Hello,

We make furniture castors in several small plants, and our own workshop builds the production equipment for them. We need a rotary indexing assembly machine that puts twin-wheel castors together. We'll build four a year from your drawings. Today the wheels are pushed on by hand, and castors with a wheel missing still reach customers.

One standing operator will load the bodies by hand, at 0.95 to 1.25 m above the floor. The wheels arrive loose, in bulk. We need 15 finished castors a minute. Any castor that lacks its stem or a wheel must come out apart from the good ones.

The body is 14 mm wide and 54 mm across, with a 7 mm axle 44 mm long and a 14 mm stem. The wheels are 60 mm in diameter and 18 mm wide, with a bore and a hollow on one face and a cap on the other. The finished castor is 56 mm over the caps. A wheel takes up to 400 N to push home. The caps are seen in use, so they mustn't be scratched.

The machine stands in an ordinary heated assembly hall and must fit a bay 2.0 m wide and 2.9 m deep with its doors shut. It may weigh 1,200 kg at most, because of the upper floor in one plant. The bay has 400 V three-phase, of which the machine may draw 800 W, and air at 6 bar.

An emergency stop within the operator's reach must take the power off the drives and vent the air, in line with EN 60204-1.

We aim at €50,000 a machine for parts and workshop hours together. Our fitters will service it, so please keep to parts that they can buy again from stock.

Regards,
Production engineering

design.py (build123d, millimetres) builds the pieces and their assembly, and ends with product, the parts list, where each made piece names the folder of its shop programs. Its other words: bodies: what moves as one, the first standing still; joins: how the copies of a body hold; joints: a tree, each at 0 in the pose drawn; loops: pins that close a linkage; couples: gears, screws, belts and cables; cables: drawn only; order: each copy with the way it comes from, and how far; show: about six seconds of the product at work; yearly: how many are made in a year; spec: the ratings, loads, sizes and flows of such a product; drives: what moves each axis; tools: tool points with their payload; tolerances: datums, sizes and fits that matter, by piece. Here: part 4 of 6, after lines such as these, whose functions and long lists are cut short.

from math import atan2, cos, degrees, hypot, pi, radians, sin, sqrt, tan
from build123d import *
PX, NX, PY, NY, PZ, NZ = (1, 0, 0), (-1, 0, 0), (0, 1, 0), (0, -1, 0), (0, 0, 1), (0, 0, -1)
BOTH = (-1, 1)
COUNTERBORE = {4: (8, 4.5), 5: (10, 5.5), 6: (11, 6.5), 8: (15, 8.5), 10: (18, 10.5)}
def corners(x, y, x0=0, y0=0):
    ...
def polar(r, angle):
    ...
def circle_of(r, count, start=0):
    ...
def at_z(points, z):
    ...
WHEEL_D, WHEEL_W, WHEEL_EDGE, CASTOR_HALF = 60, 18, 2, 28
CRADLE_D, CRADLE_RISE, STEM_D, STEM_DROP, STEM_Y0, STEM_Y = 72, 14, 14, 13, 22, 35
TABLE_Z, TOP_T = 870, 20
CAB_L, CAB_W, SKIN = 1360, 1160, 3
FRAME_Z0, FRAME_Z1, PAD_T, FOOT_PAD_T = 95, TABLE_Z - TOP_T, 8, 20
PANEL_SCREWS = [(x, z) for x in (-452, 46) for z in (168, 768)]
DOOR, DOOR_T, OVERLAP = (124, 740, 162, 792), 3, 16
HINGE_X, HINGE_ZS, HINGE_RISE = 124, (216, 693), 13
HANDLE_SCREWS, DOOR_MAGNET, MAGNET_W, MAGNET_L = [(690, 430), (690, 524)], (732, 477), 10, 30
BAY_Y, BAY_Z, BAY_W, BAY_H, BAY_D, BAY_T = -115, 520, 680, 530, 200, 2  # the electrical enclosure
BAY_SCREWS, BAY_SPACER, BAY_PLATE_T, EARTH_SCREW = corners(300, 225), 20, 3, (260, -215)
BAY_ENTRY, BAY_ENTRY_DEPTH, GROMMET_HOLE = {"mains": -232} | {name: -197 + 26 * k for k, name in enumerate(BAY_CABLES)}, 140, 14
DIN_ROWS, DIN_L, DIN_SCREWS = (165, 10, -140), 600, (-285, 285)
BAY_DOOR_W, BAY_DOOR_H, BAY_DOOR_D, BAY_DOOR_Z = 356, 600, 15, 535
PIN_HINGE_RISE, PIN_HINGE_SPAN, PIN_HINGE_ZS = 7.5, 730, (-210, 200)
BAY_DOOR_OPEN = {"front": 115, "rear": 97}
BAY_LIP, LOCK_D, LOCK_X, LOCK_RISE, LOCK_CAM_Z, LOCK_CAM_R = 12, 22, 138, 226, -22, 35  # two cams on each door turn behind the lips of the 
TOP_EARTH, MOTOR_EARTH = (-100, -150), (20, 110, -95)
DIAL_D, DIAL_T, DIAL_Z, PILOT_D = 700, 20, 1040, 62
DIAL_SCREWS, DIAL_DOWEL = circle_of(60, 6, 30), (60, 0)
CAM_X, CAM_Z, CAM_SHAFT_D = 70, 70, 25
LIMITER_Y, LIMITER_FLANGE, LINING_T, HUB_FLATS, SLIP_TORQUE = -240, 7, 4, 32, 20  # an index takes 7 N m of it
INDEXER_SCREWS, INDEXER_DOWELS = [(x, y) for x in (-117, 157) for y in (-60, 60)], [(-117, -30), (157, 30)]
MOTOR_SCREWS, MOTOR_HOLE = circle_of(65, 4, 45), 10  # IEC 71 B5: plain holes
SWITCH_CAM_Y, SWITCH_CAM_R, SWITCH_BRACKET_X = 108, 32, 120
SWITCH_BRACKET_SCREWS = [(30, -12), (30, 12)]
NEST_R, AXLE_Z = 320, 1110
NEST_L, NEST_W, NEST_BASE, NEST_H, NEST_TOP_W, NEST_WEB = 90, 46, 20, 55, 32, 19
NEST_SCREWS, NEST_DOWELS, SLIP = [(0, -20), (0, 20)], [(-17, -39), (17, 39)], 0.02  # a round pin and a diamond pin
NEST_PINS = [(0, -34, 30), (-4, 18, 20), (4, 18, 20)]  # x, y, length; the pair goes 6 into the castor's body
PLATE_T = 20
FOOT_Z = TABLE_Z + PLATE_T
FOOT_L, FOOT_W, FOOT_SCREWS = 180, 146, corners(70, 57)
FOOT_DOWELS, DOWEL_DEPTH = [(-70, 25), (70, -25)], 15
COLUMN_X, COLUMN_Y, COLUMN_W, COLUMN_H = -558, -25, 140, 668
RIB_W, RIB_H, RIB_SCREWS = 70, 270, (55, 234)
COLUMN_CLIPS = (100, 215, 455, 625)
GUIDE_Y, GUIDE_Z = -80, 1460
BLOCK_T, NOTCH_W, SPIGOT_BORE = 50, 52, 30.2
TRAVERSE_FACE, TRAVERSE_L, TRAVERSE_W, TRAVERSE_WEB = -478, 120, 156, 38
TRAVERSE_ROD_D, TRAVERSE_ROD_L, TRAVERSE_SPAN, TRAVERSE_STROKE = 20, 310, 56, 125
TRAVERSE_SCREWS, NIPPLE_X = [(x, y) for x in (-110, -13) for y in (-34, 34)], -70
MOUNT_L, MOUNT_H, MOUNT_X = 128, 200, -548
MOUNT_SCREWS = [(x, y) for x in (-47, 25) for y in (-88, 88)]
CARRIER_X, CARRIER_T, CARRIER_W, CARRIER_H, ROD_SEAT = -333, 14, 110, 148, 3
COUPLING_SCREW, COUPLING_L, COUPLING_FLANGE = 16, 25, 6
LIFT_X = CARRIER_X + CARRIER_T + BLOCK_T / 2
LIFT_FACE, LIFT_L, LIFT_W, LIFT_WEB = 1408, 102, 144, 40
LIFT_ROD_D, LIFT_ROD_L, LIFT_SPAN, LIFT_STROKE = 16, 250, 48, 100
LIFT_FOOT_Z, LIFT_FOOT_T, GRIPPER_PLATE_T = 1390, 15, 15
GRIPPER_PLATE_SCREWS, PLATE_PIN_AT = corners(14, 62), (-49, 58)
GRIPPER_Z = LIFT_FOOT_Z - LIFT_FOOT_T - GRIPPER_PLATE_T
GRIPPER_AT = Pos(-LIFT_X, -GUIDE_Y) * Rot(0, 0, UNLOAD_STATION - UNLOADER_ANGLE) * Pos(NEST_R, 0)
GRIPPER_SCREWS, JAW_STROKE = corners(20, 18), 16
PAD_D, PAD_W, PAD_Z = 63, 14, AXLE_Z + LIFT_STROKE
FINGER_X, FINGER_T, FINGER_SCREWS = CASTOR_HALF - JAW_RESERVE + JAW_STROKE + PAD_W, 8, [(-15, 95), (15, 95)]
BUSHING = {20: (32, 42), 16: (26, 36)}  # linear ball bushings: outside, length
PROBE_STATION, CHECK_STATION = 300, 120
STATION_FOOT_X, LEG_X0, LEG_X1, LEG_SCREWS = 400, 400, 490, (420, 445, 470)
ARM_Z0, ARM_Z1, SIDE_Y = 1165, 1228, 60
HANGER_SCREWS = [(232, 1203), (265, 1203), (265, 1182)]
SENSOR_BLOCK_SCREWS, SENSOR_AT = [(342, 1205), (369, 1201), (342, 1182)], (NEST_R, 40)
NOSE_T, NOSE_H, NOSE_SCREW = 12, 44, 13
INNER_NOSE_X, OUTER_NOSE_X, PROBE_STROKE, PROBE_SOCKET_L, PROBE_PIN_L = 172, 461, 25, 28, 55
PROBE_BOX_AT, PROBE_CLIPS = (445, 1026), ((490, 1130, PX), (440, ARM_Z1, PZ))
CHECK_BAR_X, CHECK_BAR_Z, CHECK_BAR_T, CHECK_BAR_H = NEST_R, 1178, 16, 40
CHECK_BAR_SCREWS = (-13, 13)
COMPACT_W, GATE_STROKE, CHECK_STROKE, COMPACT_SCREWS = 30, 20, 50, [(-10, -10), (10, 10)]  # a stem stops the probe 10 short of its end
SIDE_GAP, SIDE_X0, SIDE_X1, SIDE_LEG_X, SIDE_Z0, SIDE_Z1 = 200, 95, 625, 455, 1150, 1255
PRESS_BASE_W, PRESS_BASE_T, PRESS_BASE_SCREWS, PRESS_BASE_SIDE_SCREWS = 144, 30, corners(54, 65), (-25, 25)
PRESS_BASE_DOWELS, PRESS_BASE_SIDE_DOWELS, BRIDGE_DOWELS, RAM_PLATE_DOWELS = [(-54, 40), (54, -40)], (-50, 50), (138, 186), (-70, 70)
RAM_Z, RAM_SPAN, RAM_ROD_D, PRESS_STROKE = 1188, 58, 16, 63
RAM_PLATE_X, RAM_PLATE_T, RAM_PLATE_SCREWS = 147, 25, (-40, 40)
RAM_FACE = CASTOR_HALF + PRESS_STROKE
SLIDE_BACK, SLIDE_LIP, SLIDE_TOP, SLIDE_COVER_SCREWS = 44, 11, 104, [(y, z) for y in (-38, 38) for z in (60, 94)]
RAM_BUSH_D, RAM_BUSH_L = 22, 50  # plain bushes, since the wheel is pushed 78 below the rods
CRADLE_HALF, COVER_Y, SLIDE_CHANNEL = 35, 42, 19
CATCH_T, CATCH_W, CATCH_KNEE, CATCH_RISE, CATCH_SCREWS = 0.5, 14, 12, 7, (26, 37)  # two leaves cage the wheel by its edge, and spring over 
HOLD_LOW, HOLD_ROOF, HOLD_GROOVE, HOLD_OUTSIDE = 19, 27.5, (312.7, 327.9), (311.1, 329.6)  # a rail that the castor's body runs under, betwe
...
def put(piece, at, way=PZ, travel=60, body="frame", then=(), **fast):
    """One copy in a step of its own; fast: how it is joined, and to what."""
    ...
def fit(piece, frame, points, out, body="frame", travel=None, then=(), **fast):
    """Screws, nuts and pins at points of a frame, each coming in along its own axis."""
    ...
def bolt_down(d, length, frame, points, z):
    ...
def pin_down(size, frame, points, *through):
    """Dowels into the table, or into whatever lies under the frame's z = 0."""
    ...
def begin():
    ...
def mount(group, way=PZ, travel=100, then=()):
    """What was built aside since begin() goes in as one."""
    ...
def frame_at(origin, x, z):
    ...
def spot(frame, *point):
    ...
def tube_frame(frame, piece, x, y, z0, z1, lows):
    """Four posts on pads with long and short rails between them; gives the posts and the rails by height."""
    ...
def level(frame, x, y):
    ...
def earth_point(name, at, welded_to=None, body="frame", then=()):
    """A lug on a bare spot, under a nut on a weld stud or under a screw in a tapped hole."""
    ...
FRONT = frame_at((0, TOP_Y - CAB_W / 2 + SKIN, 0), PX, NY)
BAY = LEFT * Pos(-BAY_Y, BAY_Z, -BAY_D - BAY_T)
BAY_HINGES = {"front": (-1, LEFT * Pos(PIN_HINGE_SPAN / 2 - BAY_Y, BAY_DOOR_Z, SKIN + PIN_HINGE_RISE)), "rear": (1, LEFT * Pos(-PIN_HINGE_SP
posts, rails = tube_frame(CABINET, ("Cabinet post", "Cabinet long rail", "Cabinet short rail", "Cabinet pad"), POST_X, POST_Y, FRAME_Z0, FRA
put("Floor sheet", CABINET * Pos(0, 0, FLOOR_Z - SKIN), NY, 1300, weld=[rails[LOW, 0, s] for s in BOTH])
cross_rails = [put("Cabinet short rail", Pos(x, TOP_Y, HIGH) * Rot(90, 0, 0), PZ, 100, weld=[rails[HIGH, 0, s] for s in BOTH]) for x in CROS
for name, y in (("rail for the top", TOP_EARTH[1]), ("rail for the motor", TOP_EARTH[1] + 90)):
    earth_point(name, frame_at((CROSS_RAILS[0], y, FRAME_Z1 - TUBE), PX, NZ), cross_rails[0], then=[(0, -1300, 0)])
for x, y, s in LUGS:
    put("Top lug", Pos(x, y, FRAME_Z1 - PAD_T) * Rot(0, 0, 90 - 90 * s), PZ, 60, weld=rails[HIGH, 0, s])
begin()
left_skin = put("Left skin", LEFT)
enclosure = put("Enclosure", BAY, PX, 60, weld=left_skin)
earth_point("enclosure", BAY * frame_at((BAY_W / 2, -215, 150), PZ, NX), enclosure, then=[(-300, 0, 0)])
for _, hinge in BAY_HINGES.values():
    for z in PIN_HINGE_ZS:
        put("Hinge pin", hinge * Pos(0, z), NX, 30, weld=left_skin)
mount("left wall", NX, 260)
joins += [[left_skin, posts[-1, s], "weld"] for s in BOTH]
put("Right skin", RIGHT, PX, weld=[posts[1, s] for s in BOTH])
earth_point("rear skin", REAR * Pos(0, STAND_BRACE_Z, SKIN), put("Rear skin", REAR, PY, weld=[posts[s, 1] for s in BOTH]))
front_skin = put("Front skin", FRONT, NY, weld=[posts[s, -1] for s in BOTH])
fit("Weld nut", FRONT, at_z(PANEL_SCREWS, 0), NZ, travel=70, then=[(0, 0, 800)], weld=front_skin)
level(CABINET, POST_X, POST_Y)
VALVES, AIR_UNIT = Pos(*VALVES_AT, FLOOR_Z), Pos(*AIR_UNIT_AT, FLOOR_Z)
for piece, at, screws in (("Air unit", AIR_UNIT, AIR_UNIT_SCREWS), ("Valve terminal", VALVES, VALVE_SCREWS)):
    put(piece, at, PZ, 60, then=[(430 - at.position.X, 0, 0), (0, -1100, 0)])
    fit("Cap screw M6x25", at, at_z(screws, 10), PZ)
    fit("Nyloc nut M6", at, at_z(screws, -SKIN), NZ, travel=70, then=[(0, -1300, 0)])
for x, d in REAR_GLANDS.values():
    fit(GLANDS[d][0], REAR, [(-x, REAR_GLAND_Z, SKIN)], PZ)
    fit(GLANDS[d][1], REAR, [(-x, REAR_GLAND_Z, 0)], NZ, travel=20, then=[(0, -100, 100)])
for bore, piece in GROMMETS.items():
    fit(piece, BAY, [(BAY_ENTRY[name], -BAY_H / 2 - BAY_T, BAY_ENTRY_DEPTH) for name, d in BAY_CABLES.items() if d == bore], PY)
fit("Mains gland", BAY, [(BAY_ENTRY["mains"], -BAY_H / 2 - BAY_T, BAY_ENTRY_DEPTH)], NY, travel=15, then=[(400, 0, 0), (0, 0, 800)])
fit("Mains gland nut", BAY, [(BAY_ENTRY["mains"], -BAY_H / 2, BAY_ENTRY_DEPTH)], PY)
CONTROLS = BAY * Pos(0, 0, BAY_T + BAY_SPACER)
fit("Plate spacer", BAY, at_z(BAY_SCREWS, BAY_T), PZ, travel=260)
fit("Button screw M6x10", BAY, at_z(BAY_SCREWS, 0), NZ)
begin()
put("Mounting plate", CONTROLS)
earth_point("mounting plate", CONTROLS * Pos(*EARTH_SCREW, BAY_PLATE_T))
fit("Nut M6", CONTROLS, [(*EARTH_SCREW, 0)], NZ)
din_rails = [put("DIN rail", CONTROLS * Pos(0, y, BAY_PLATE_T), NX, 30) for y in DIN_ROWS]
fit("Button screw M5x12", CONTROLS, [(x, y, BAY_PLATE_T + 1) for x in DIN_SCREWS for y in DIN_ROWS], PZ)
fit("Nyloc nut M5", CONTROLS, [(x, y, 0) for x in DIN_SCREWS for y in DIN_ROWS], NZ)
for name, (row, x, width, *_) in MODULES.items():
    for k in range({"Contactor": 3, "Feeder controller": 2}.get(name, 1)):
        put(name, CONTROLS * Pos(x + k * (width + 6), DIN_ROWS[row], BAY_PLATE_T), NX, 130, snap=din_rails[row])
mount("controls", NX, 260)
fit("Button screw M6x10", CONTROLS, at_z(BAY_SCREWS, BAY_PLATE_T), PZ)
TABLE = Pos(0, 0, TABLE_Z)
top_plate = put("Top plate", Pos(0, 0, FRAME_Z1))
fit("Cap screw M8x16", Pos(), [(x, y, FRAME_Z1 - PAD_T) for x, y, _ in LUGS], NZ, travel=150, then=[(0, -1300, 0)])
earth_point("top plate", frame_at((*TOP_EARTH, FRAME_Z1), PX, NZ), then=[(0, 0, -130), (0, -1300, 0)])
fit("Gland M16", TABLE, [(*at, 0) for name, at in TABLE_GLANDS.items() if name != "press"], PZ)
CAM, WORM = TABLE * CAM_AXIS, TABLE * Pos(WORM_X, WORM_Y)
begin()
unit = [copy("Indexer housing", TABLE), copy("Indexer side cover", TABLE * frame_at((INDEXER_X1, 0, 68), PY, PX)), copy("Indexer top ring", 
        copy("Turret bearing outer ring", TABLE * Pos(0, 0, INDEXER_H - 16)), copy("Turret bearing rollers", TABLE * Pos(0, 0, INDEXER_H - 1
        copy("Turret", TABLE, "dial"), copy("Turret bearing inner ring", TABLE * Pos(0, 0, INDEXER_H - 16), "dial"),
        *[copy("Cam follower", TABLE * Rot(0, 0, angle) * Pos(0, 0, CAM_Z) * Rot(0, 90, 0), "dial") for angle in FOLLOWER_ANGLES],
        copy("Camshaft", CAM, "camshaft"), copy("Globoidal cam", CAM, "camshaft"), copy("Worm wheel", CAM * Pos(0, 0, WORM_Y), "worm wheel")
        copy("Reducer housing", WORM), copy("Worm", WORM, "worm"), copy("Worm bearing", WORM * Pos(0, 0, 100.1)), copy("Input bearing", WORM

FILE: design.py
for end in (CAM, CAM * Rot(180, 0, 0)):
    unit += [copy("Camshaft bearing cone", end * Pos(0, 0, 64), "camshaft"), copy("Camshaft bearing cup", end * Pos(0, 0, 64)), copy("Camshaft cover", end), copy("Camshaft seal", end * Pos(0, 0, 85))]
step(unit, PZ, 60)
step([copy("Motor frame", WORM), copy("Motor stator", WORM), copy("Motor brake", WORM), copy("Motor fan cowl", WORM), copy("Motor rotor", WORM, "worm"),
      copy("Motor bearing", WORM * Pos(0, 0, -13.9)), copy("Motor bearing", WORM * Pos(0, 0, -186))], NZ, 80)
for x, y in MOTOR_SCREWS:
    fit("Hex bolt M8x30", WORM, [(x, y, 10)], PZ, travel=31, then=[(x, 0, 0)])
    fit("Nyloc nut M8", WORM, [(x, y, -10)], NZ, travel=11, then=[(x, y, 0)])
# The worm wheel drives the camshaft only through the limiter's lining.
LIMITER_AT = CAM * Pos(0, 0, LIMITER_Y) * Rot(180, 0, 0)
limiter = step([copy("Limiter flange", LIMITER_AT, "worm wheel"), copy("Limiter lining", LIMITER_AT * Pos(0, 0, LIMITER_FLANGE), "camshaft"), copy("Torque limiter", LIMITER_AT, "camshaft")], NY, 70)
joins.append([limiter[2], "Camshaft-1", "clamp"])
put("Switch cam", CAM * Pos(0, 0, SWITCH_CAM_Y), PY, 40, "camshaft")
fit("Set screw M5x10", CAM * Pos(0, 0, SWITCH_CAM_Y), [(0, -CAM_SHAFT_D / 2 - 10, 6)], NY, "camshaft")
mount("index drive", PZ, 330)
bolt_down(10, 35, TABLE, INDEXER_SCREWS, 15)
pin_down("8x30", TABLE, INDEXER_DOWELS[:1], top_plate)  # the table's holes are spotted through the indexer's feet
put("Indexer diamond pin", TABLE * frame_at((*INDEXER_DOWELS[1], -DOWEL_DEPTH), Vector(INDEXER_DOWELS[1]) - Vector(INDEXER_DOWELS[0]), PZ), PZ, 35, press=top_plate)
earth_point("motor", WORM * frame_at(MOTOR_EARTH, PZ, PY), then=[(-170, 0, 0), (0, 0, -100), (0, -1300, 0)])
DWELL_SENSOR = SWITCH_BRACKET * frame_at((CAM_X + SWITCH_CAM_R + 2 - SWITCH_BRACKET_X, 0, CAM_Z), PY, PX)
put("Switch bracket", SWITCH_BRACKET)
fit("Cap screw M6x12", SWITCH_BRACKET, at_z(SWITCH_BRACKET_SCREWS, 3), PZ)
fit("Thin nut M12x1", SWITCH_BRACKET, [(0, 0, CAM_Z)], NX, travel=8)
put("Dwell sensor", DWELL_SENSOR, PX)
fit("Thin nut M12x1", SWITCH_BRACKET, [(3, 0, CAM_Z)], PX, travel=50)

cylinders, spouts = {}, {}


def profile_cylinder(name, key, at, body, rod_body, out=0, travel=120):
    bore, stroke = PROFILE_CYLINDERS[name]
    side, base, cap, square = PROFILE[bore][:4]
    rear = at * Pos(0, 0, -base - stroke) * Rot(180, 0, 0)
    switches = [at * Pos(side / 2 - 4, 8, z) for z in (-cap - 20, cap + 20 - base - stroke)]
    begin()
    barrel, rod, _, rear_cap, insert = step([copy(name + " barrel", at, body), copy(name + " piston rod", at * Pos(0, 0, out), rod_body), copy(name + " front cap", at, body),
                                             copy(name + " rear cap", rear, body), copy(name + " cap insert", rear, body)], PZ, 60)
    joins.append([insert, rear_cap, "press"])
    fit(name + " tie bolt", rear, at_z(corners(square / 2, square / 2), -TIE_SEAT), PZ, body, base + stroke)
    for s in switches:
        put("Cylinder switch", s, way_of(s, PX), 20, body, clamp=barrel)
    mount(key + " cylinder", way_of(at, NZ), travel)
    cylinders[key] = at, [barrel, rod], switches
    return [(side / 2, 0, -cap / 2), (side / 2, 0, cap / 2 - base - stroke)]


def elbows(key, at, ports, size, toward, body="frame", out=PX):
    """Both ports of a cylinder; toward: the way of each spout."""
    frames = [at * frame_at(p, t, out) for p, t in zip(ports, toward)]
    step([copy("Elbow G8" if size == G8 else "Elbow M5", f, body) for f in frames], way_of(at, out), 20)
    spouts[key] = [(f, size) for f in frames]


def slim_cylinder(name, at, body, rod_body, out=0):
    kind = SLIM_CYLINDERS[name]
    length, cap = SLIM[kind][3:5]
    switches = [at * Pos(0, 0, z) * Rot(0, 0, 180 * (kind == "outer")) for z in ((-cap - 16, cap + 16 - length) if kind == "inner" else (-cap - 8, cap + 8 - length))]
    if kind == "outer":
        switches[1] *= Rot(0, 0, 180)
    names = step([copy(name + " cylinder", at, body), copy(name + " piston rod", at * Pos(0, 0, out), rod_body)], way_of(at, NZ), 70)
    cylinders[name.lower()] = at, names, switches


def slim_switches(name, how, body="frame"):
    _, (barrel, _), switches = cylinders[name.lower()]
    for at in switches:
        put(name + " switch", at, way_of(at, PY), 25, body, **{how: barrel})


def compact_cylinder(name, key, at, stroke, pin, out=0, hand=1, slot=1, both_ends=False):
    switches = [at * Rot(0, 0, 90 * slot) * Pos(COMPACT_W / 2 - 2.5, 0, z) for z in (-22, -17 - stroke)[:1 + both_ends]]
    begin()
    cylinders[key] = at, step([copy(name + " cylinder", at), copy(name + " piston rod", at * Pos(0, 0, out), key)], PZ, 60), switches
    for switch in switches:
        put("Slot switch", switch, way_of(switch, PX), 20, clamp=cylinders[key][1][0])
    put(pin, at * Pos(0, 0, out + 0.5), way_of(at), 20, key)
    mount(key, way_of(at, NZ), 70)
    fit("Cap screw M4x30", at, [(x, hand * y, -COMPACT_SEAT) for x, y in COMPACT_SCREWS], NZ, travel=40 + stroke)


def clips(frame, points):
    """Each is (point, way of the ring from the screw, way out of the face); gives the rings' centres."""
    frames = [frame * frame_at(p, -Vector(side), out) for p, side, out in points]
    for f in frames:
        put("Tube clip", f, way_of(f), 30)
        fit("Button screw M5x8", f, [(0, 0, 2)], PZ)
    return [spot(f, -CLIP_REACH, 0, CLIP_RISE) for f in frames]


def close_box(piece, at, size, depth):
    lid = put(piece + " lid", at * Pos(0, 0, depth), way_of(at), 40)
    fit("Cap screw M4x16", at, at_z(lid_screws(size), depth + LID_T - COUNTERBORE[4][1]), PZ)
    return lid


def junction_box(piece, at, size, down, plugged):
    begin()
    box = put(piece, at)
    put("Terminal strip", at * Pos(STRIP_X, 0, BOX_WALL), way_of(at), glue=box)
    fit("Gland M12", at, side_entries(size), NX, travel=15)
    fit("Gland M16", at, [end_entry(size, down)], (0, down, 0), travel=15)
    fit("Blanking plug" if plugged else "Gland M16", at, [end_entry(size, -down)], (0, -down, 0), travel=15)
    if size == LARGE_BOX:
        fit("Gland M12", at, [FIBRE_ENTRY], PY, travel=15)
        for x in AMPLIFIERS.values():
            put("Fibre amplifier", at * Pos(x, 0, BOX_WALL), way_of(at), glue=box)
    mount(box.lower(), way_of(at), 70)
    fit("Cap screw M4x10", at, at_z(box_screws(0, 0), BOX_WALL), PZ, travel=65)
    close_box(piece, at, size, BOX_D)


def stand_on(piece, foot, holes_at):
    name = put(piece, foot, NZ, 40)
    fit("Cap screw M10x25", foot, at_z(holes_at, COUNTERBORE[10][1]), NZ, travel=45)
    return name


UPRIGHT = Rot(90, 0, 0)  # a plate stands with its face toward -y

# Check station, and the probe station's column
for piece, foot in (("Check column", CHECK_FOOT), ("Probe column", PROBE_FOOT)):
    begin()
    put(piece, foot * Pos(-STATION_FOOT_X, PLATE_T / 2, PLATE_T) * UPRIGHT)
    sole = stand_on("Station foot", foot, STATION_FOOT_HOLES)
    mount(piece.lower(), PZ, 300)
    bolt_down(10, 35, foot, FOOT_SCREWS, PLATE_T)
    pin_down("8x35", foot, FOOT_DOWELS, sole, top_plate)
CHECK_BAR = CHECK * Pos(CHECK_BAR_X, STEM_Y, CHECK_BAR_Z)
put("Check bar", CHECK_BAR, way_of(CHECK, PY))
fit("Cap screw M6x30", CHECK, [(CHECK_BAR_X + x, -SIDE_Y - PLATE_T / 2, CHECK_BAR_Z + CHECK_BAR_T / 2) for x in CHECK_BAR_SCREWS], NY)
CHECK_CYLINDER = CHECK_BAR * Pos(0, 0, CHECK_BAR_T) * Rot(180, 0, 90)
compact_cylinder("Check", "stem probe", CHECK_CYLINDER, CHECK_STROKE, "Stem probe", slot=-1, both_ends=True)
elbows("stem probe", CHECK_CYLINDER, compact_ports(CHECK_STROKE), 5, [NY, NY])
check_clips = clips(CHECK, [((x, -SIDE_Y, z), PY, out) for x, z, out in PROBE_CLIPS])

# Dial
DIAL = Pos(0, 0, DIAL_Z - DIAL_T)
fit("Diamond pin", DIAL, [(*DIAL_DOWEL, -12)], PZ, "dial", press="Turret-1")
begin()
dial = put("Dial", DIAL, body="dial")
for at in NESTS:
    seat = Pos(0, 0, DIAL_Z) * at
    fit("Dowel 5x40", seat, [(*NEST_DOWELS[0], -16)], PZ, "dial", press=dial)
    put("Nest diamond pin", seat * frame_at((*NEST_DOWELS[1], -16), NEST_DOWELS[1], PZ), PZ, 45, "dial", press=dial)
    nest = put("Nest", seat, body="dial")
    fit("Cap screw M6x30", seat, at_z(NEST_SCREWS, -DIAL_T), NZ, "dial")
    for x, y, length in NEST_PINS:
        fit(f"Dowel 4x{length}", seat, [(x, y, NEST_H - 16)], PZ, "dial", press=nest)
mount("dial", PZ, 16, [(*polar(800, PROBE_STATION - 90), 0)])
fit("Cap screw M10x25", DIAL, at_z(DIAL_SCREWS, DIAL_T - COUNTERBORE[10][1]), PZ, "dial", 45)

# Probe station
PROBE_FACE = SIDE_Y - PLATE_T / 2
put("Probe hanger", PROBE * Pos(0, PROBE_FACE, AXLE_Z) * UPRIGHT, way_of(PROBE, NY))
SENSOR_BLOCK = PROBE * Pos(SENSOR_AT[0], PROBE_FACE, ARM_Z0) * UPRIGHT
STEM_SENSOR = PROBE * Pos(*SENSOR_AT, ARM_Z0 - 16)
begin()
put("Sensor block", SENSOR_BLOCK)
put("Stem sensor", STEM_SENSOR, PZ)
fit("Thin nut M8x1", STEM_SENSOR, [(0, 0, 16)], NZ)
fit("Thin nut M8x1", STEM_SENSOR, [(0, 0, 32)], PZ)
mount("stem sensor", way_of(PROBE, NY), 60)
fit("Cap screw M6x35", PROBE, [(x, PROBE_FACE - PLATE_T, z) for x, z in HANGER_SCREWS + SENSOR_BLOCK_SCREWS], NY)
for name, x, s, back in (("Inner", INNER_NOSE_X, 1, PROBE_FACE), ("Outer", OUTER_NOSE_X, -1, PROBE_FACE + PLATE_T)):
    key, at = name.lower() + " probe", PROBE * frame_at((x - s * NOSE_T / 2, 0, AXLE_Z), PZ, (s, 0, 0))
    begin()
    put(name + " nose plate", PROBE * frame_at((x - NOSE_T / 2, 0, AXLE_Z), PY, PX))
    slim_cylinder(name + " probe", at, "frame", key)
    slim_switches(name + " probe", "clamp" if name == "Inner" else "snap")
    fit("Thin nut M16x1.5", at, [(0, 0, NOSE_T)], PZ, travel=40)
    fit("Thin nut M6", at, [(0, 0, 27)], PZ, key)
    socket = put("Probe socket", at * Pos(0, 0, 30), way_of(at), 20, key)
    pin = put(f"Dowel 5x{PROBE_PIN_L}", at * Pos(0, 0, 22 + PROBE_SOCKET_L), way_of(at), 20, key, press=socket)
    if name == "Inner":
        put("Probe tip", at * Pos(0, 0, 14 + PROBE_SOCKET_L + PROBE_PIN_L), way_of(at), 20, key, press=pin)
    elbows(key, at, slim_ports(name.lower()), 5, [NY, NY] if name == "Outer" else [(0, 0.45, -1), NZ])
    mount(key, way_of(PROBE, NY), 90)
    fit("Cap screw M6x30", PROBE, [(x, back, AXLE_Z + k * NOSE_SCREW) for k in BOTH], PY)
probe_clips = clips(PROBE, [((x, SIDE_Y, z), NY, out) for x, z, out in PROBE_CLIPS])
PROBE_BOX = PROBE * Pos(PROBE_BOX_AT[0], PROBE_FACE, PROBE_BOX_AT[1]) * UPRIGHT * Rot(0, 0, 180)
junction_box("Junction box", PROBE_BOX, SMALL_BOX, 1, True)

# Wheel press
RAMS = {"outer": Pos(NEST_R, 0), "inner": Pos(NEST_R, 0) * Rot(0, 0, 180)}
press_base, bridges, side_plates = put("Press base", PRESS_BASE), [], {}
bolt_down(10, 45, PRESS_BASE, PRESS_BASE_SCREWS, PRESS_BASE_T)
pin_down("8x45", PRESS_BASE, PRESS_BASE_DOWELS, press_base, top_plate)
begin()
for side, ram in RAMS.items():
    key, head, slide = side + " press", ram * frame_at((RAM_PLATE_X, 0, RAM_Z), PY, PX), ram * frame_at((RAM_FACE, 0, AXLE_Z), PY, PX)
    at = Pos(spot(head, 0, 0, RAM_PLATE_T)) * frame_at((0, 0, 0), PY, way_of(ram, NX))
    begin()
    ram_plate = put("Ram plate", head)
    ports = profile_cylinder("Press", key, at, "frame", key)
    fit("Cap screw M6x30", head, at_z(corners(19, 19), COUNTERBORE[6][1]), NZ, travel=45)
    elbows(key, at, ports, G8, [PY, PY] if side == "outer" else [NZ, PY])
    fit("Thin nut M12x1.25", slide, [(0, RAM_Z - AXLE_Z, SLIDE_BACK + NUTS[12][1])], NZ, key, 40)
    begin()
    block_name = put("Press slide", slide, body=key)
    fit("Press bush", slide, [(s * RAM_SPAN, RAM_Z - AXLE_Z, SLIDE_BACK - RAM_BUSH_L) for s in BOTH], PZ, key, 60, press=block_name)
    for s in BOTH:
        put("Wheel catch", slide * frame_at((s * (CRADLE_HALF + CATCH_T), 0, 0), NZ, (-s, 0, 0)), way_of(slide, (s, 0, 0)), 20, key)
        fit("Cap screw M4x10", slide, [(s * (CRADLE_HALF + CATCH_T), 0, z) for z in CATCH_SCREWS], (s, 0, 0), key)
    put("Slide cover", slide * Pos(0, 0, -SLIDE_LIP - 14), way_of(slide, NZ), 30, key)
    fit("Cap screw M5x20", slide, at_z(SLIDE_COVER_SCREWS, COUNTERBORE[5][1] - SLIDE_LIP - 14), NZ, key, 35)
    mount(side + " slide", way_of(slide, NZ), 40)
    mount(side + " ram", way_of(ram, PX), 140)
    if side == "outer":
        step([copy("Press rod", head * Pos(s * RAM_SPAN, 0, ROD_SEAT) * Rot(180, 0, 0)) for s in BOTH], NX, 140)
    fit("Cap screw M8x25", head, [(s * RAM_SPAN, 0, RAM_PLATE_T - COUNTERBORE[8][1]) for s in BOTH], PZ, travel=45)
    bridges.append(put("Press bridge", ram * Pos(0, 0, TRACK_Z0)))
    fit("Cap screw M8x35", ram, [(RAM_PLATE_X + RAM_PLATE_T / 2, y, SIDE_Z1 - COUNTERBORE[8][1]) for y in RAM_PLATE_SCREWS], PZ, travel=55)
    pin_down("6x45", ram * Pos(RAM_PLATE_X + RAM_PLATE_T / 2, 0, TRACK_Z0), [(0, y) for y in RAM_PLATE_DOWELS], bridges[-1], ram_plate)
for s in BOTH:
    side_plates[s] = put("Press side plate", Pos(0, s * (SIDE_GAP + PLATE_T) / 2 + PLATE_T / 2, TABLE_Z) * UPRIGHT, (0, s, 0))
    fit("Cap screw M8x35", Pos(), [(x, s * (SIDE_GAP / 2 + PLATE_T), z) for x, z in SIDE_SCREWS], (0, s, 0))
    for x, z in SIDE_DOWELS:
        fit("Dowel 6x35", Pos(), [(x, s * (SIDE_GAP / 2 - DOWEL_DEPTH), z)], (0, s, 0), press=[side_plates[s], bridges[x < NEST_R]])
hold_down = put("Hold down rail", Pos(0, 0, AXLE_Z), NZ, 60)
fit("Cap screw M5x16", Pos(), at_z(HOLD_SCREWS, AXLE_Z + HOLD_ROOF + COUNTERBORE[5][1]), NZ, travel=40)
for s, at in zip(BOTH, HOLD_DOWELS):
    fit("Dowel 4x20", Pos(), [(*at, SIDE_Z0 + 8)], NZ, travel=40, press=[hold_down, side_plates[s]])
mount("wheel press", PZ, 420)
for s in BOTH:
    fit("Cap screw M8x35", Pos(), [(x, s * (SIDE_GAP / 2 + PLATE_T), z) for x, z in SIDE_BASE_SCREWS], (0, s, 0))
    fit("Dowel 6x35", Pos(), [(x, s * (SIDE_GAP / 2 - DOWEL_DEPTH), z) for x, z in SIDE_BASE_DOWELS], (0, s, 0), press=[side_plates[s], press_base])
fit("Gland M16", TABLE, [(*TABLE_GLANDS["press"], 0)], PZ)
press_clips = clips(Pos(), [((x, -(SIDE_GAP + PLATE_T) / 2, SIDE_Z1), NY, PZ) for x in PRESS_CLIPS])
PRESS_BOX = Pos(PRESS_BOX_AT[0], -SIDE_GAP / 2 - PLATE_T, PRESS_BOX_AT[1]) * UPRIGHT
junction_box("Large junction box", PRESS_BOX, LARGE_BOX, -1, False)

# Unloader
COLUMN_FACE = COLUMN_Y - PLATE_T / 2
COLUMN = UNLOADER * Pos(COLUMN_X, COLUMN_Y + PLATE_T / 2, FOOT_Z) * UPRIGHT
MOUNT = UNLOADER * Pos(MOUNT_X, COLUMN_FACE, GUIDE_Z) * UPRIGHT
TRAVERSE = UNLOADER * Pos(TRAVERSE_FACE, GUIDE_Y, GUIDE_Z) * UPRIGHT
CARRIER = UNLOADER * frame_at((CARRIER_X + CARRIER_T, GUIDE_Y, GUIDE_Z), NY, NX)
LIFT = UNLOADER * frame_at((LIFT_X, GUIDE_Y, LIFT_FACE), NZ, NX)
LIFT_FOOT = UNLOADER * Pos(LIFT_X, GUIDE_Y, LIFT_FOOT_Z - LIFT_FOOT_T)
GRIPPER_PLATE = LIFT_FOOT * Pos(0, 0, -GRIPPER_PLATE_T)
HAND = GRIPPER_PLATE * GRIPPER_AT
begin()
put("Unloader column", COLUMN)
put("Column rib", UNLOADER * frame_at((COLUMN_X - PLATE_T / 2, COLUMN_Y + PLATE_T / 2, FOOT_Z), PY, PX), way_of(UNLOADER, PY))
fit("Sunk screw M8x35", COLUMN, [(0, y, PLATE_T) for y in RIB_SCREWS], PZ)
sole = stand_on("Column foot", COLUMN_FOOT, COLUMN_FOOT_HOLES)
mount("unloader column", PZ, 400)
bolt_down(10, 35, COLUMN_FOOT, FOOT_SCREWS, PLATE_T)
pin_down("8x35", COLUMN_FOOT, FOOT_DOWELS, sole, top_plate)
put("Mount plate", MOUNT, way_of(MOUNT))
bolt_down(8, 35, MOUNT, MOUNT_SCREWS, PLATE_T)


def guide_unit(name, at, length, web, rod_d, span, ports_on, body, out):
    guide = put(name + " block", at, body=body)
    for x, way in ((-BUSHING[rod_d][1], PX), (BUSHING[rod_d][1] - length, NX)):
        fit(f"Ball bushing {rod_d}", at, [(x, s * span, 0) for s in BOTH], way, body, 55, glue=guide)
    cylinder = at * frame_at((-web, 0, 0), ports_on, PX)
    ports = profile_cylinder(name, name.lower(), cylinder, body, name.lower(), out, 160 + out)
    fit("Cap screw M6x45", at, [(-COUNTERBORE[6][1], y, z) for y, z in corners(16.25, 16.25)], PX, body, 60)
    return cylinder, ports


def guided_plate(name, piece, at, t, span, rod_length):
    """The plate on the piston rod's coupling, and its two guide rods."""
    key = name.lower()
    fit("Thin nut M10x1.25", at, [(0, 0, t + COUPLING_L + NUTS[10][1])], NZ, key, 60)
    begin()
    put(piece, at, body=key)
    put("Rod coupling", at * Pos(0, 0, t), way_of(at), 30, key)
    fit("Cap screw M5x16", at, [(0, s * COUPLING_SCREW, t + COUPLING_FLANGE) for s in BOTH], PZ, key)
    mount(key + " plate", way_of(at, NZ), 50)
    step([copy(name + " rod", at * Pos(0, s * span, t - ROD_SEAT), key) for s in BOTH], way_of(at), rod_length)
    fit("Sunk screw M8x25", at, [(0, s * span, 0) for s in BOTH], NZ, key)


begin()
at, ports = guide_unit("Traverse", TRAVERSE, TRAVERSE_L, TRAVERSE_WEB, TRAVERSE_ROD_D, TRAVERSE_SPAN, PZ, "frame", TRAVERSE_STROKE)
elbows("traverse", at, ports, G8, [NY, PZ])
fit("Grease nipple", TRAVERSE, [(NIPPLE_X, s * TRAVERSE_SPAN, BLOCK_T / 2) for s in BOTH], PZ)
guided_plate("Traverse", "Carrier plate", CARRIER, CARRIER_T, TRAVERSE_SPAN, TRAVERSE_ROD_L)
mount("traverse", way_of(TRAVERSE))
fit("Cap screw M6x55", TRAVERSE, at_z(TRAVERSE_SCREWS, BLOCK_T / 2 - COUNTERBORE[6][1]), PZ, travel=70)
begin()
at, ports = guide_unit("Lift", LIFT, LIFT_L, LIFT_WEB, LIFT_ROD_D, LIFT_SPAN, NZ, "traverse", 0)
elbows("lift", at, ports, G8, [NZ, NZ], "traverse")
guided_plate("Lift", "Lift foot", LIFT_FOOT, LIFT_FOOT_T, LIFT_SPAN, LIFT_ROD_L)
begin()
put("Gripper plate", GRIPPER_PLATE, body="lift")
put("Plate pin", GRIPPER_PLATE * Pos(PLATE_PIN_AT), NZ, 30, "lift")
fit("Cap screw M6x20", GRIPPER_PLATE, [(*PLATE_PIN_AT, GRIPPER_PLATE_T - COUNTERBORE[6][1])], PZ, "lift", 35)
JAWS = {"outer jaw": HAND, "inner jaw": HAND * Rot(0, 0, 180)}
step([copy("Gripper body", HAND, "lift"), *[copy("Gripper jaw", at, key) for key, at in JAWS.items()]], NZ, 80)
fit("Cap screw M5x16", HAND, at_z(GRIPPER_SCREWS, GRIPPER_PLATE_T - COUNTERBORE[5][1]), PZ, "lift", 30)
for key, at in JAWS.items():
    finger = at * frame_at((FINGER_X, 0, PAD_Z - GRIPPER_Z), PY, PX)
    put("Finger", finger, way_of(finger), 30, key)
    fit("Sunk screw M5x16", finger, at_z(FINGER_SCREWS, FINGER_T), PZ, key)
    put("Grip pad", finger * Pos(0, 0, -PAD_W), NZ, 70, key)
    fit("Sunk screw M6x20", finger, [(0, 0, FINGER_T)], PZ, key)
mount("gripper", NZ, 40)
fit("Cap screw M6x20", GRIPPER_PLATE, at_z(GRIPPER_PLATE_SCREWS, COUNTERBORE[6][1]), NZ, "lift", 35)
elbows("gripper", HAND, GRIPPER_PORTS, 5, [NX, (-1, 0, -0.55)], "lift", PY)

GRIPPER_SWITCH = HAND * frame_at((0, GRIPPER_W / 2 - 3, -34), PY, PX)
put("Slot switch", GRIPPER_SWITCH, way_of(HAND, PY), 20, "lift", clamp="Gripper body-1")
mount("lift", way_of(UNLOADER, PX))
fit("Cap screw M6x20", CARRIER, at_z(CARRIER_SCREWS, CARRIER_T - COUNTERBORE[6][1]), PZ, "traverse", 35)
column_clips = clips(UNLOADER, [((COLUMN_X - COLUMN_W / 2, COLUMN_Y, FOOT_Z + z), PY, NX) for z in COLUMN_CLIPS])
COLUMN_BOX = UNLOADER * Pos(COLUMN_BOX_AT[0], COLUMN_FACE, COLUMN_BOX_AT[1]) * UPRIGHT
junction_box("Junction box", COLUMN_BOX, SMALL_BOX, -1, True)

# Chute
FLAP = CHUTE * Pos(0, FLAP_Y, FLAP_Z) * Rot(FLAP_OPEN, 0, 0)
FLAP_PIVOT = CHUTE * frame_at(FLAP_EYE, PZ, NY)
FLAP_CYLINDER = FLAP_PIVOT * Pos(0, 0, SLIM["flap"][3] + EYE)
CRANK_PIN = CHUTE * frame_at((CRANK_X, FLAP_Y - FLAP_STROKE / 2, FLAP_EYE[2]), PZ, NY)
for at in CHUTE_PROPS:
    put("Chute prop", at)
    bolt_down(8, 20, at, CHUTE_PROP_FEET, CHUTE_PROP_T)
begin()
put("Trough", CHUTE)
for piece, screws in (("Upper liner", UPPER_LINER_SCREWS), ("Lower liner", LOWER_LINER_SCREWS)):
    put(piece, CHUTE * Pos(0, 0, -LINER_T), way_of(CHUTE))
    fit("Sunk screw M5x16", CHUTE, at_z(screws, 0), PZ)
    fit("Nyloc nut M5", CHUTE, at_z(screws, -LINER_T - CHUTE_T), NZ)
for s in BOTH:
    at = CHUTE * frame_at((s * (FLAP_BLOCK_X + FLAP_BLOCK_T / 2) - FLAP_BLOCK_T / 2, FLAP_Y, FLAP_Z), PY, PX)
    put("Flap bush", at, (s, 0, 0), 30, press=put("Flap block", at, (s, 0, 0), 30))
    fit("Button screw M5x12", CHUTE, [(s * CHUTE_HALF, y, z) for y, z in FLAP_BLOCK_HOLES], (-s, 0, 0))
EYE_BLOCK = CHUTE * frame_at((-FLAP_BLOCK_X, *FLAP_EYE[1:]), NY, NX)
put("Eye block", EYE_BLOCK, NX)
fit("Button screw M5x12", CHUTE, [(-CHUTE_HALF, y, z) for y, z in EYE_BLOCK_HOLES], PX)
begin()
hub, leaf_at = put("Flap hub", FLAP, body="flap"), FLAP * Pos(0, 0, -LINER_T - FLAP_Z)
put("Flap", leaf_at, way_of(FLAP), 30, "flap")
fit("Sunk screw M4x12", leaf_at, at_z(FLAP_HUB_SCREWS, FLAP_T), PZ, "flap")
put("Flap liner", leaf_at * Pos(0, 0, FLAP_T), way_of(FLAP), 30, "flap")
fit("Sunk screw M5x16", leaf_at, at_z(FLAP_LINER_SCREWS, FLAP_T + 4), PZ, "flap")
fit("Nyloc nut M5", leaf_at, at_z(FLAP_LINER_SCREWS, 0), NZ, "flap")
mount("flap", way_of(CHUTE), 90)
shaft = put("Flap shaft", FLAP, NX, 260, "flap")
crank = put("Crank", FLAP * frame_at((CRANK_X - CRANK_T / 2, 0, 0), PY, PX), NX, 50, "flap")
for x, held in ((0, hub), (CRANK_PIN_X, crank)):
    joins.append([fit("Dowel 3x20", FLAP, [(x, 0, 10)], NZ, "flap", press=held)[0], shaft, "press"])
COLLAR = FLAP * frame_at((FLAP_BLOCK_X + FLAP_BLOCK_T + 0.3, 0, 0), PY, PX)
put("Shaft collar", COLLAR, PX, 30, "flap")
fit("Set screw M5x5", COLLAR, [(0, 10, 5)], PY, "flap")
begin()
slim_cylinder("Flap", FLAP_CYLINDER, "flap cylinder", "flap rod", FLAP_STROKE)
elbows("flap", FLAP_CYLINDER, slim_ports("flap"), G8, [NZ, NZ], "flap cylinder")
fit("Thin nut M8", CRANK_PIN, [(0, 0, -32 - NUTS[8][1])], PZ, "flap rod")
clevis = put("Clevis", CRANK_PIN, way_of(CRANK_PIN), 30, "flap rod")
mount("flap cylinder", way_of(CHUTE), 60)
fit("Shoulder screw", EYE_BLOCK, [(0, 0, EYE_BLOCK_H)], PZ, travel=40)
fit("Clevis pin", CRANK_PIN, [(0, 0, 0)], PY, "flap rod", clamp=clevis)
mount("chute", way_of(CHUTE, NY), 500)
for s in BOTH:
    fit("Button screw M5x8", CHUTE, [(s * CHUTE_HALF, y, z) for y, z in CHUTE_PROP_SCREWS], (-s, 0, 0))
slim_switches("Flap", "snap", "flap cylinder")

BUTTON_STATION, OPERATOR_PANEL = Pos(BUTTON_BOX_AT) * Rot(0, -BUTTON_TILT, 0), Pos(*PANEL_BOX_AT, TABLE_Z)
for at in WEDGES:
    put("Button wedge", at * Pos(0, PLATE_T / 2) * UPRIGHT)
    fit("Cap screw M6x20", at, [(x, 0, 10) for x in WEDGE_SCREWS], PZ)
for piece, at, screws, entry in (("Button box", BUTTON_STATION, BUTTON_BOX_SCREWS, BUTTON_ENTRY), ("Panel box", OPERATOR_PANEL, box_screws(0, 0), PANEL_ENTRY)):
    box = put(piece, at, way_of(at), 140)
    put("Terminal strip", at * Pos(0, 20 if piece == "Button box" else entry[1], BOX_WALL), way_of(at), 140, glue=box)
    fit("Cap screw M4x10", at, at_z(screws, BOX_WALL), PZ, travel=140)
    fit("Gland M16", at, [entry], PX, travel=15)
fit("Selector", BUTTON_STATION, [SELECTOR_AT], NY, travel=45, clamp="Button box-1")
lid, face = close_box("Button box", BUTTON_STATION, BUTTON_BOX, BUTTON_BOX_D), BUTTON_BOX_D + LID_T
fit("Stop legend", BUTTON_STATION, [(*BUTTONS["emergency"], face)], PZ)
for piece, name in (("Red button", "stop"), ("Emergency stop button", "emergency"), ("Green button", "start")):
    fit(piece, BUTTON_STATION, [(*BUTTONS[name], face)], PZ, travel=45, clamp=lid)
lid, face = close_box("Panel box", OPERATOR_PANEL, PANEL_BOX, PANEL_BOX_D), PANEL_BOX_D + LID_T
put("Keypad", OPERATOR_PANEL * Pos(*KEYPAD_AT, face), glue=lid)
for piece, name in (("Red button", "red"), ("Green button", "green")):
    fit(piece, OPERATOR_PANEL, [(*LAMPS[name], face)], PZ, travel=45, clamp=lid)


# Feeder stand
begin()
posts, rails = tube_frame(STAND, ("Stand leg", "Stand long rail", "Stand short rail", "Stand pad"), STAND_X, STAND_SPAN, FRAME_Z0, STAND_Z - STAND_T, [STAND_BRACE_Z])
put("Stand top", STAND * Pos(0, 0, STAND_Z - STAND_T), weld=[name for (z, *_), name in rails.items() if z > STAND_BRACE_Z])
earth_point("stand", frame_at((0, STAND_Y - STAND_W / 2, STAND_BRACE_Z), PZ, NY), rails[STAND_BRACE_Z, 0, -1])
level(STAND, STAND_X, STAND_SPAN)
mount("feeder stand", PY, 300)
POST = Pos(*POST_AT, STAND_Z)
base = put("Post base", POST)
fit("Cap screw M8x60", POST, at_z(POST_BASE_SCREWS, POST_BASE_H - COUNTERBORE[8][1]), PZ, travel=80)
post = put("Track post", POST, PZ, 100, clamp=base)
put("Post clamp", Pos(*POST_AT, POST_CLAMP_Z - POST_CLAMP_H / 2), PZ, 330, clamp=post)
fit("Cap screw M6x35", Pos(POST_AT), [(CLAMP_HALF, CLAMP_SCREW_Y, z) for z in (STAND_Z + POST_BASE_H / 2, POST_CLAMP_Z)], PX)


def wheel_queue():
    """The wheels' centres in a full track, from the one that rests on the lower gate."""
    low, knee, turn = WHEEL_D / 2 - CHANNEL_HALF, ELBOW_Z - TRACK_Z0, radians(90 - TRACK_SLOPE)
    first = GATE_HOLES[0][1] + sqrt((WHEEL_D / 2 + 4) ** 2 - (GATE_Y + low) ** 2)
    path = [(-low, first + k / 20) for k in range(int(20 * (knee - first)))]
    path += [(ELBOW_R - (ELBOW_R + low) * cos(turn * k / 1500), knee + (ELBOW_R + low) * sin(turn * k / 1500)) for k in range(1500)]
    path += [track_point(k / 20, low) for k in range(20 * (TRACK_RUN - WHEEL_D))]
    queue = path[:1]
    for x, y in path:
        if hypot(x - queue[-1][0], y - queue[-1][1]) >= WHEEL_D:
            queue.append((x, y))
    return queue


# Tracks
jets, fibre_heads, loads = {}, {}, []
for side, s in (("inner", -1), ("outer", 1)):
    def layer(near, t):
        return frame_at((NEST_R + s * (near + t / 2) - t / 2, 0, TRACK_Z0), PY, PX)

    inward, near = (-s, 0, 0), RAM_FACE - CHANNEL_W
    begin()
    back = put("Track plate", layer(RAM_FACE, TRACK_PLATE_T))
    for piece in ("Upper rail", "Lower rail"):
        put(piece, layer(near, CHANNEL_W), inward, 30)
    put("Track cover", layer(near - STRIP_T, STRIP_T), inward, 30)
    fit("Cap screw M5x30", Pos(), [(NEST_R + s * (near - STRIP_T), x, TRACK_Z0 + y) for x, y in track_screws(1) + track_screws(-1)], inward)
    for level_name, z, out in (("lower", GATE_ZS[0], GATE_STROKE), ("upper", GATE_ZS[1], 0)):
        key, at = f"{side} {level_name} gate", frame_at((NEST_R + s * (RAM_FACE + TRACK_PLATE_T), GATE_Y, z), NY, inward)
        compact_cylinder("Gate", key, at, GATE_STROKE, "Gate pin", out, -s, s if out == 0 else -s)
        elbows(key, at, compact_ports(GATE_STROKE), 5, [(0, s, -1), NZ])
    jets[side] = [frame_at((NEST_R + s * (RAM_FACE + TRACK_PLATE_T + NOZZLE_HEAD), y, TRACK_Z0 + z), (0, *polar(-1, TRACK_SLOPE)), (s, 0, 0)) for y, z in JETS]
    for piece, at in zip(("Tee M5", "Elbow M5"), jets[side]):
        put("Jet nozzle", at * Pos(0, 0, -NOZZLE_HEAD), (s, 0, 0), 20, press=back)
        put(piece, at, (s, 0, 0), 20)
    fibre_heads[side] = [layer(near, CHANNEL_W) * frame_at((*track_point(LEVEL_RUN, k * (CHANNEL_HALF + 1)), CHANNEL_W / 2), PZ, polar(k, 90 + TRACK_SLOPE)) for k in BOTH]
    for at in fibre_heads[side]:
        put("Fibre head", at, way_of(at), 20)
        fit("Thin nut M4", at, [(0, 0, RAIL_W - 1)], PZ)
    mount(side + " track", PZ, 300)
    fit("Cap screw M6x16", Pos(), [(NEST_R + s * RAM_FACE, y, z) for y, z in TRACK_FOOT_SCREWS], inward, travel=60, then=[(0, 0, 400)])
    fit("Cap screw M6x16", Pos(), [(NEST_R + s * (RAM_FACE + TRACK_PLATE_T), x, TRACK_Z0 + y) for x, y in POST_CLAMP_HOLES], (s, 0, 0))
    loads += [Vector(NEST_R + s * (RAM_FACE - WHEEL_W / 2), y, TRACK_Z0 + z) for y, z in wheel_queue()]

WAY_IN = [Vector(0, ELBOW_R, ELBOW_Z) + Vector(0, *polar(ELBOW_R, 180 - k * (90 - TRACK_SLOPE) / 6)) for k in range(7)]
WAY_IN.append(WAY_IN[-1] + Vector(0, *polar(TRACK_RUN + WHEEL_D, TRACK_SLOPE)))
for at in loads:  # the wheels roll in from the tracks' upper ends
    way_out = [at, *[p + Vector(at.X, 0, 0) for p in WAY_IN if p.Y + p.Z > at.Y + at.Z + 3]]
    bench[-1].append({"put": [copy("Castor wheel", Pos(at) * Rot(0, 90 if at.X > NEST_R else -90, 0))], "path": [list(b - a) for a, b in zip(way_out, way_out[1:])]})

# Feeders; the leaves' tops lean against the way that the wheels go: clockwise in the left bowl, the other way in the right
sorters = {}
for side, hand in HANDS.items():
    key, seat, drive, bowl = side + " bowl", *(FEEDERS[side] * Pos(0, 0, z) for z in (STAND_Z, DRIVE_Z, BOWL_Z))

    def facing(azimuth):
        return bowl * Rot(0, 0, 90 + hand * (azimuth - 90))

    runway = Pos(NEST_R - hand * TRACK_X, 0) * TRACK_END
    put(side.capitalize() + " runway", runway, (-hand, 0, 0), 40)
    fit("Button screw M5x12", runway, [(hand * (RUNWAY_SEAT - RUNWAY_TAB), y, 0) for y in RUNWAY_SCREWS], (-hand, 0, 0))
    begin()
    unit = [copy("Feeder base", drive), copy("Feeder magnet", drive), copy("Feeder coil", drive), copy("Feeder top", drive, key), *[copy("Feeder foot", drive * Pos(p)) for p in FEEDER_FEET]]
    for k in range(3):
        at = drive * Rot(0, 0, 30 + 120 * k) * Pos(LEAF_R, 0, (BASE_Z1 + DISC_Z0) / 2) * Rot(0, 0, 90 + 90 * hand)
        unit += [copy("Feeder leaf spring", at * Rot(LEAF_SLANT, 0, 0)), copy("Feeder spring block", at * Rot(180, 0, 0), key), copy("Feeder spring block", at)]
    step(unit, PZ, 600)
    fit("Feeder spacer", drive, at_z(FEEDER_FEET, 0), NZ)
    begin()
    put("Feeder plate", seat)
    fit("Gland M16", seat, [(*COIL_WAY, FEEDER_PLATE_T)], PZ)
    mount(side + " feeder plate", NZ, 60)
    fit("Sunk screw M8x25", seat, at_z(FEEDER_FEET, 0), NZ)
    mount(side + " feeder", PZ, 600)
    fit("Washer M8", seat, at_z(FEEDER_PLATE_SCREWS, -STAND_T), NZ)
    fit("Cap screw M8x20", seat, at_z(FEEDER_PLATE_SCREWS, -STAND_T - WASHERS[8][2]), NZ)
    put("Drive cover", drive * Pos(0, 0, COVER_Z0) * Rot(0, 0, -90), PZ, 500)
    for a in COVER_SCREW_ANGLES:
        fit("Button screw M5x12", drive, [(*polar(DRIVE_R + COVER_T, a), COVER_SCREW_Z)], (*polar(1, a), 0))
    begin()
    hub = put("Bowl hub", bowl * Rot(0, 0, -90), body=key)
    floor = put("Bowl step", facing(SPIRAL_TURN - NOTCH_ANGLE / 2) * Pos(0, 0, HUB_H), PZ, 60, key, weld=hub)
    put("Bowl dome", bowl * Pos(0, 0, WALL_Z + CONE_T + DOME_H) * Rot(180, 0, 0), PZ, 60, key, weld=floor)
    wall = put("Bowl wall", facing(270) * Pos(0, 0, WALL_Z), PZ, 60, key, weld=floor)
    cone = put(side.capitalize() + " bowl cone", bowl * Pos(0, 0, CONE_Z), PZ, 60, key, weld=wall)
    put(side.capitalize() + " spiral", bowl * Rot(0, 0, hand * SPIRAL_TURN) * Pos(0, 0, SPIRAL_Z), PZ, 260, key, weld=[floor, wall, cone])
    put("Wiper", facing(WIPER_FROM) * Pos(0, 0, WIPER_Z + BOWL_T / 2) * Rot(90 - 90 * hand, 0, 0) * Pos(0, 0, -BOWL_T / 2), PZ, 60, key, weld=cone)
    arm, nozzle = facing(SORT_AT) * Pos(SORT_R, 0, SORT_ARM_Z), bowl * on_cone(BLOW_R, SORT_AT, hand) * Pos(0, 0, CONE_T)
    put("Sort arm", arm, PZ, 60, key, weld=cone)
    put("Jet nozzle", nozzle, way_of(nozzle), 20, key, solder=cone)
    elbows(side + " sorter", nozzle, [(0, 0, NOZZLE_HEAD)], 5, [PX], key, PZ)
    sorters[side] = facing(SORT_AT), arm * Pos(0, 0, WHEEL_W + SORT_GAP - SORT_ARM_RISE)
    put("Face sensor", sorters[side][1], PZ, 60, key)
    fit("Thin nut M8x1", arm, [(0, 0, 0)], NZ, key, 15, [Vector(way_of(arm, NX)) * 150, (0, 0, 100)])
    fit("Thin nut M8x1", arm, [(0, 0, BOWL_T)], PZ, key)
    put(side.capitalize() + " twist", bowl, NZ, 130, key)
    for screw in TWIST_SCREWS:
        fit("Button screw M5x12", bowl * on_cone(*screw, hand), [(0, 0, -0.06)], NZ, key)  # the head's rim bears on the hollow sheet
        fit("Nyloc nut M5", bowl * on_cone(*screw, hand), [(0, 0, CONE_T + CHANNEL_T)], PZ, key, 15)
    mount(key, PZ, 400)
    for a in HUB_SCREW_ANGLES:
        fit("Bowl screw, thread lock", bowl, [(*polar(HUB_R, a), HUB_SCREW_Z)], (*polar(1, a), 0), key)

# Panel and doors
OUTSIDE = FRONT * Pos(0, 0, SKIN)
fit("Door magnet", FRONT, [(*DOOR_MAGNET, 0)], PZ, glue=front_skin)
begin()
put("Front door", OUTSIDE, body="door")
put("Door handle", OUTSIDE * Pos(HANDLE_SCREWS[0][0], DOOR_MAGNET[1], DOOR_T), NY, 40, "door")
fit("Button screw M6x10", OUTSIDE, at_z(HANDLE_SCREWS, 0), NZ, "door")
for z in HINGE_ZS:
    step([copy("Hinge door leaf", OUTSIDE * Pos(HINGE_X, z), "door"), copy("Hinge frame leaf", OUTSIDE * Pos(HINGE_X, z))], NY, 30)
fit("Sunk screw M6x20", OUTSIDE, at_z(hinge_screws(1), DOOR_T + 9), PZ, "door")
fit("Nyloc nut M6", OUTSIDE, at_z(hinge_screws(1), 0), NZ, "door")
mount("door", NY, 60)
fit("Sunk screw M6x20", OUTSIDE, at_z(hinge_screws(-1), 9), PZ)
fit("Nyloc nut M6", OUTSIDE, at_z(hinge_screws(-1), -SKIN), NZ, then=[(-150, 0, 0), (0, -600, 0)])
put("Front panel", OUTSIDE, NY, 12)

fit("Button screw M6x12", OUTSIDE, at_z(PANEL_SCREWS, DOOR_T), PZ)
locks = {}
for side, (s, hinge) in BAY_HINGES.items():
    key, swung = side + " enclosure door", hinge * Rot(0, -s * BAY_DOOR_OPEN[side], 0)
    begin()
    door_at = swung * Pos(s * (PIN_HINGE_RISE + BAY_DOOR_W / 2), 0, BAY_DOOR_D - PIN_HINGE_RISE) * Rot(180, 0, 0)
    door = put(key.capitalize(), door_at, body=key)
    for z in PIN_HINGE_ZS:
        put("Hinge socket", swung * Pos(0, z) * Rot(0, 90 - 90 * s, 0), way_of(swung, (-s, 0, 0)), 30, key, weld=door)
    earth_point(key, swung * frame_at((s * 70, -190, BAY_DOOR_D - PIN_HINGE_RISE - BAY_T), PX, NZ), door, key)
    if side == "front":
        put("Overlap strip", door_at * Pos(s * (PIN_HINGE_SPAN - BAY_DOOR_W - 2 * PIN_HINGE_RISE) / 2, 0, -BAY_T), way_of(door_at, NZ), 20, key, weld=door)
        put("Meeting seal", door_at * Rot(0, 0, 90 - 90 * s) * Pos(BAY_DOOR_W / 2, 0), way_of(door_at), 20, key, glue=door)
    put("Door gasket", door_at * Pos(s * BAY_T, BAY_DOOR_Z - BAY_Z, BAY_T) * Rot(0, 0, 90 - 90 * s), way_of(door_at), 30, key, glue=door)
    for level_name, k in (("upper", 1), ("lower", -1)):
        lock, at = f"{side} {level_name} lock", door_at * Pos(s * LOCK_X, BAY_DOOR_Z - BAY_Z - k * LOCK_RISE) * Rot(180, 0, 90 + 90 * s)
        locks[lock] = key, at, -s * k, step([copy("Lock body", at, key), copy("Lock insert", at, lock)], way_of(at), 40)
        fit("Lock body nut", at, [(0, 0, -BAY_T)], NZ, key)
        put("Lock cam", at, way_of(at, NZ), 20, lock)
        fit("Button screw M5x8", at, [(0, 0, LOCK_CAM_Z)], NZ, lock)
    mount(key, PZ, 13, [(-60, 0, 0)])
put("Castor", Pos(-472, -175, TABLE_Z + WHEEL_D / 2) * Rot(90, -12, 0), rests=top_plate)


# Tubes and cables -------------------------------------------------------------------------------------------------

AIR, JET, SHEATH, LEAD_BLACK, LEAD_WHITE, POWER = "#1550d8 plastic", "#1c9cf0 plastic", "#dcd8cc plastic", "black rubber", "#e8e8e4 plastic", "#606468 plastic"
TUBE_D, HOSE_D, FIBRE_D, LEAD_D, CORE_D, MULTICORE_D, MAINS_D = 6, 10, 2.2, 3, 4, 9, 14
SLOTS = [(0, 0), *circle_of(6.1, 6, 30), *circle_of(10.6, 6)]  # the tubes' places in a bundle
GROOVES = circle_of(8.8, 6)  # the leads lie between them
wiring = []


def run(points, r=60, body="frame"):
    """Straight lengths between the points, with corners rounded to r where there is room."""
    points = [Vector(p) for p in points]
    legs = [b - a for a, b in zip(points, points[1:])]
    halves = [tan(radians(a.get_angle(b)) / 2) for a, b in zip(legs, legs[1:])]
    through = [(points[0], legs[0])]
    for k, (corner, half) in enumerate(zip(points[1:], halves)):
        before, after = halves[k - 1] if k else 0, halves[k + 1] if k + 1 < len(halves) else 0
        reach = half and half * min(r, legs[k].length / (half + before), legs[k + 1].length / (half + after))
        through += [(corner - legs[k].normalized() * reach, legs[k]), (corner + legs[k + 1].normalized() * reach, legs[k + 1])]
    through.append((points[-1], legs[-1]))
    kept = [pair for pair, following in zip(through, through[1:]) if (following[0] - pair[0]).length > 0.5] + through[-1:]
    return [[body, [round(v, 2) for v in p], [round(v, 4) for v in way.normalized()]] for p, way in kept]


def cable(d, finish, *runs):
    """Between two runs it hangs free."""
    wiring.append({"d": d, "finish": finish, "through": [point for part in runs for point in part]})


def strand(trunk, offset):
    """A trunk that starts upright, moved to one place in its bundle."""
    trunk, off = [Vector(p) for p in trunk], Vector(offset)
    ways = [(b - a).normalized() for a, b in zip(trunk, trunk[1:])]
    points = [trunk[0] + off]
    for p, before, after in zip(trunk[1:], ways, ways[1:] + ways[-1:]):
        off -= before * off.dot(before + after) / before.dot(before + after)
        points.append(p + off)
    return points


def within(frame, *points):
    return [spot(frame, *p) for p in points]


def into(key, port, lead=18):
    """The straight way into a push-in fitting; port 0 is at the rod's end."""
    at, size = spouts[key][port]
    return within(at, *[(ELBOW[size][3] + x, 0, ELBOW[size][2] - 6) for x in (lead, -6)])


def out_of(switch, end, length=15):
    """A switch's lead leaves along the slot and rises out of it."""
    return within(switch, (2.2, 0, end * (length - 1)), (2.2, 0, end * (length + 7)), (16, 0, end * (length + 14)))


def gland_way(box, size, k, side=(0, 0), lead=30):
    x, y, z = side_entries(size)[k]
    return within(box, (x - 22 - lead, y + side[0], z + side[1]), (STRIP_X - 9, y + side[0], z + side[1]))


def box_way(box, size, end, side=(0, 0), lead=26):
    x, y, z = end_entry(size, end)
    x, z = x + side[0], z + side[1]
    return within(box, (x, y + end * (25 + lead), z), (x, y - end * 10, z), (STRIP_X - 7 + side[0], end * 31, z))


def to_bay(name):
    """Under the enclosure, up through its floor and into the terminal row."""
    x, y = BAY_ENTRY[name], -BAY_H / 2 - (78 if name == "mains" else 55)
    return within(BAY, (x, y, -70), (x, y, BAY_ENTRY_DEPTH)) + within(CONTROLS, *[(x, DIN_ROWS[2] - 19, z) for z in (BAY_ENTRY_DEPTH - BAY_T - BAY_SPACER, 28)])


def row_way(name, further=0):
    """The terminal at which a cable ends, from above."""
    _, _, width, _, _, ways = MODULES["Terminal row"]
    return "Terminal row", int((BAY_ENTRY[name] / width + 0.5) * ways) + further, 1


def terminal(name, way, side, k=0, height=0):
    """Out of a module's terminal and up over its face."""
    row, x, width, tall, depth, ways = MODULES[name]
    x, y = x + k * (width + 6) + (way + 0.5) * width / ways - width / 2, DIN_ROWS[row] + side * (tall / 2 - 7)
    return within(CONTROLS, (x, y, BAY_PLATE_T + 0.65 * depth - 5), (x, y, 128 + height))


def way_at(name, z):
    return Vector(*TABLE_WAYS[name][:2], z)


UNDER = {name: [way_at(name, 800), way_at(name, z), (x, -372, z), (x, -372, 340)]
         for name, x, z in (("unloader", 190, 480), ("check", 245, 560), ("probe", 267, 430), ("press", 330, 520), ("gates", 410, 450))}
OVER = {
    "unloader": [way_at("unloader", 800), way_at("unloader", 885), column_clips[0] - Vector(0, 0, 28), column_clips[1], column_clips[2] + Vector(0, 0, 55), column_clips[3] + Vector(0, 0, 14)],
    "check": [way_at("check", 800), way_at("check", 930), check_clips[0] - Vector(0, 0, 90), check_clips[0] + Vector(0, 0, check_clips[1].Z - check_clips[0].Z), spot(CHECK, 420, -40, check_clips[1].Z)],
    "probe": [way_at("probe", 800), way_at("probe", 915), *within(PROBE, (545, 52, 990), (540, 52, 1060)), probe_clips[0] - Vector(0, 0, 30), probe_clips[0] + Vector(0, 0, 20)],
    "press": [*[way_at("press", z) for z in (800, 925, 1010, 1225)], *[press_clips[0] + Vector(x, 0, 0) for x in (427, 310, 110, -20)]],
    "gates": [way_at("gates", 800), way_at("gates", 1040), way_at("gates", 1290), (570, -60, 1295)]}


def from_valve(valve, side, way, slot, count=None):
    """From a valve's port through the cabinet and the table, and along a trunk for count points."""
    port = spot(VALVES, *valve_port(valve, side))
    return [port - Vector(0, 0, 10), port + Vector(0, 0, 50), *strand(UNDER[way], SLOTS[slot])[:0:-1], *strand(OVER[way], SLOTS[slot])[1:count]]


def ties(piece, frames):
    for at in frames:
        bench[-1].append({"put": [copy(piece, at)], "in_place": "tied"})


# Unloader: the small loop feeds the traverse; the big one hangs free to the lift and the gripper
SMALL_LOOP = OVER["unloader"] + within(UNLOADER, (-636, -22, 1570), (-572, -55, 1612), (-520, -108, 1560))
BIG_LOOP = OVER["unloader"] + within(UNLOADER, (-628, -24, 1620), (-575, -38, 1720))
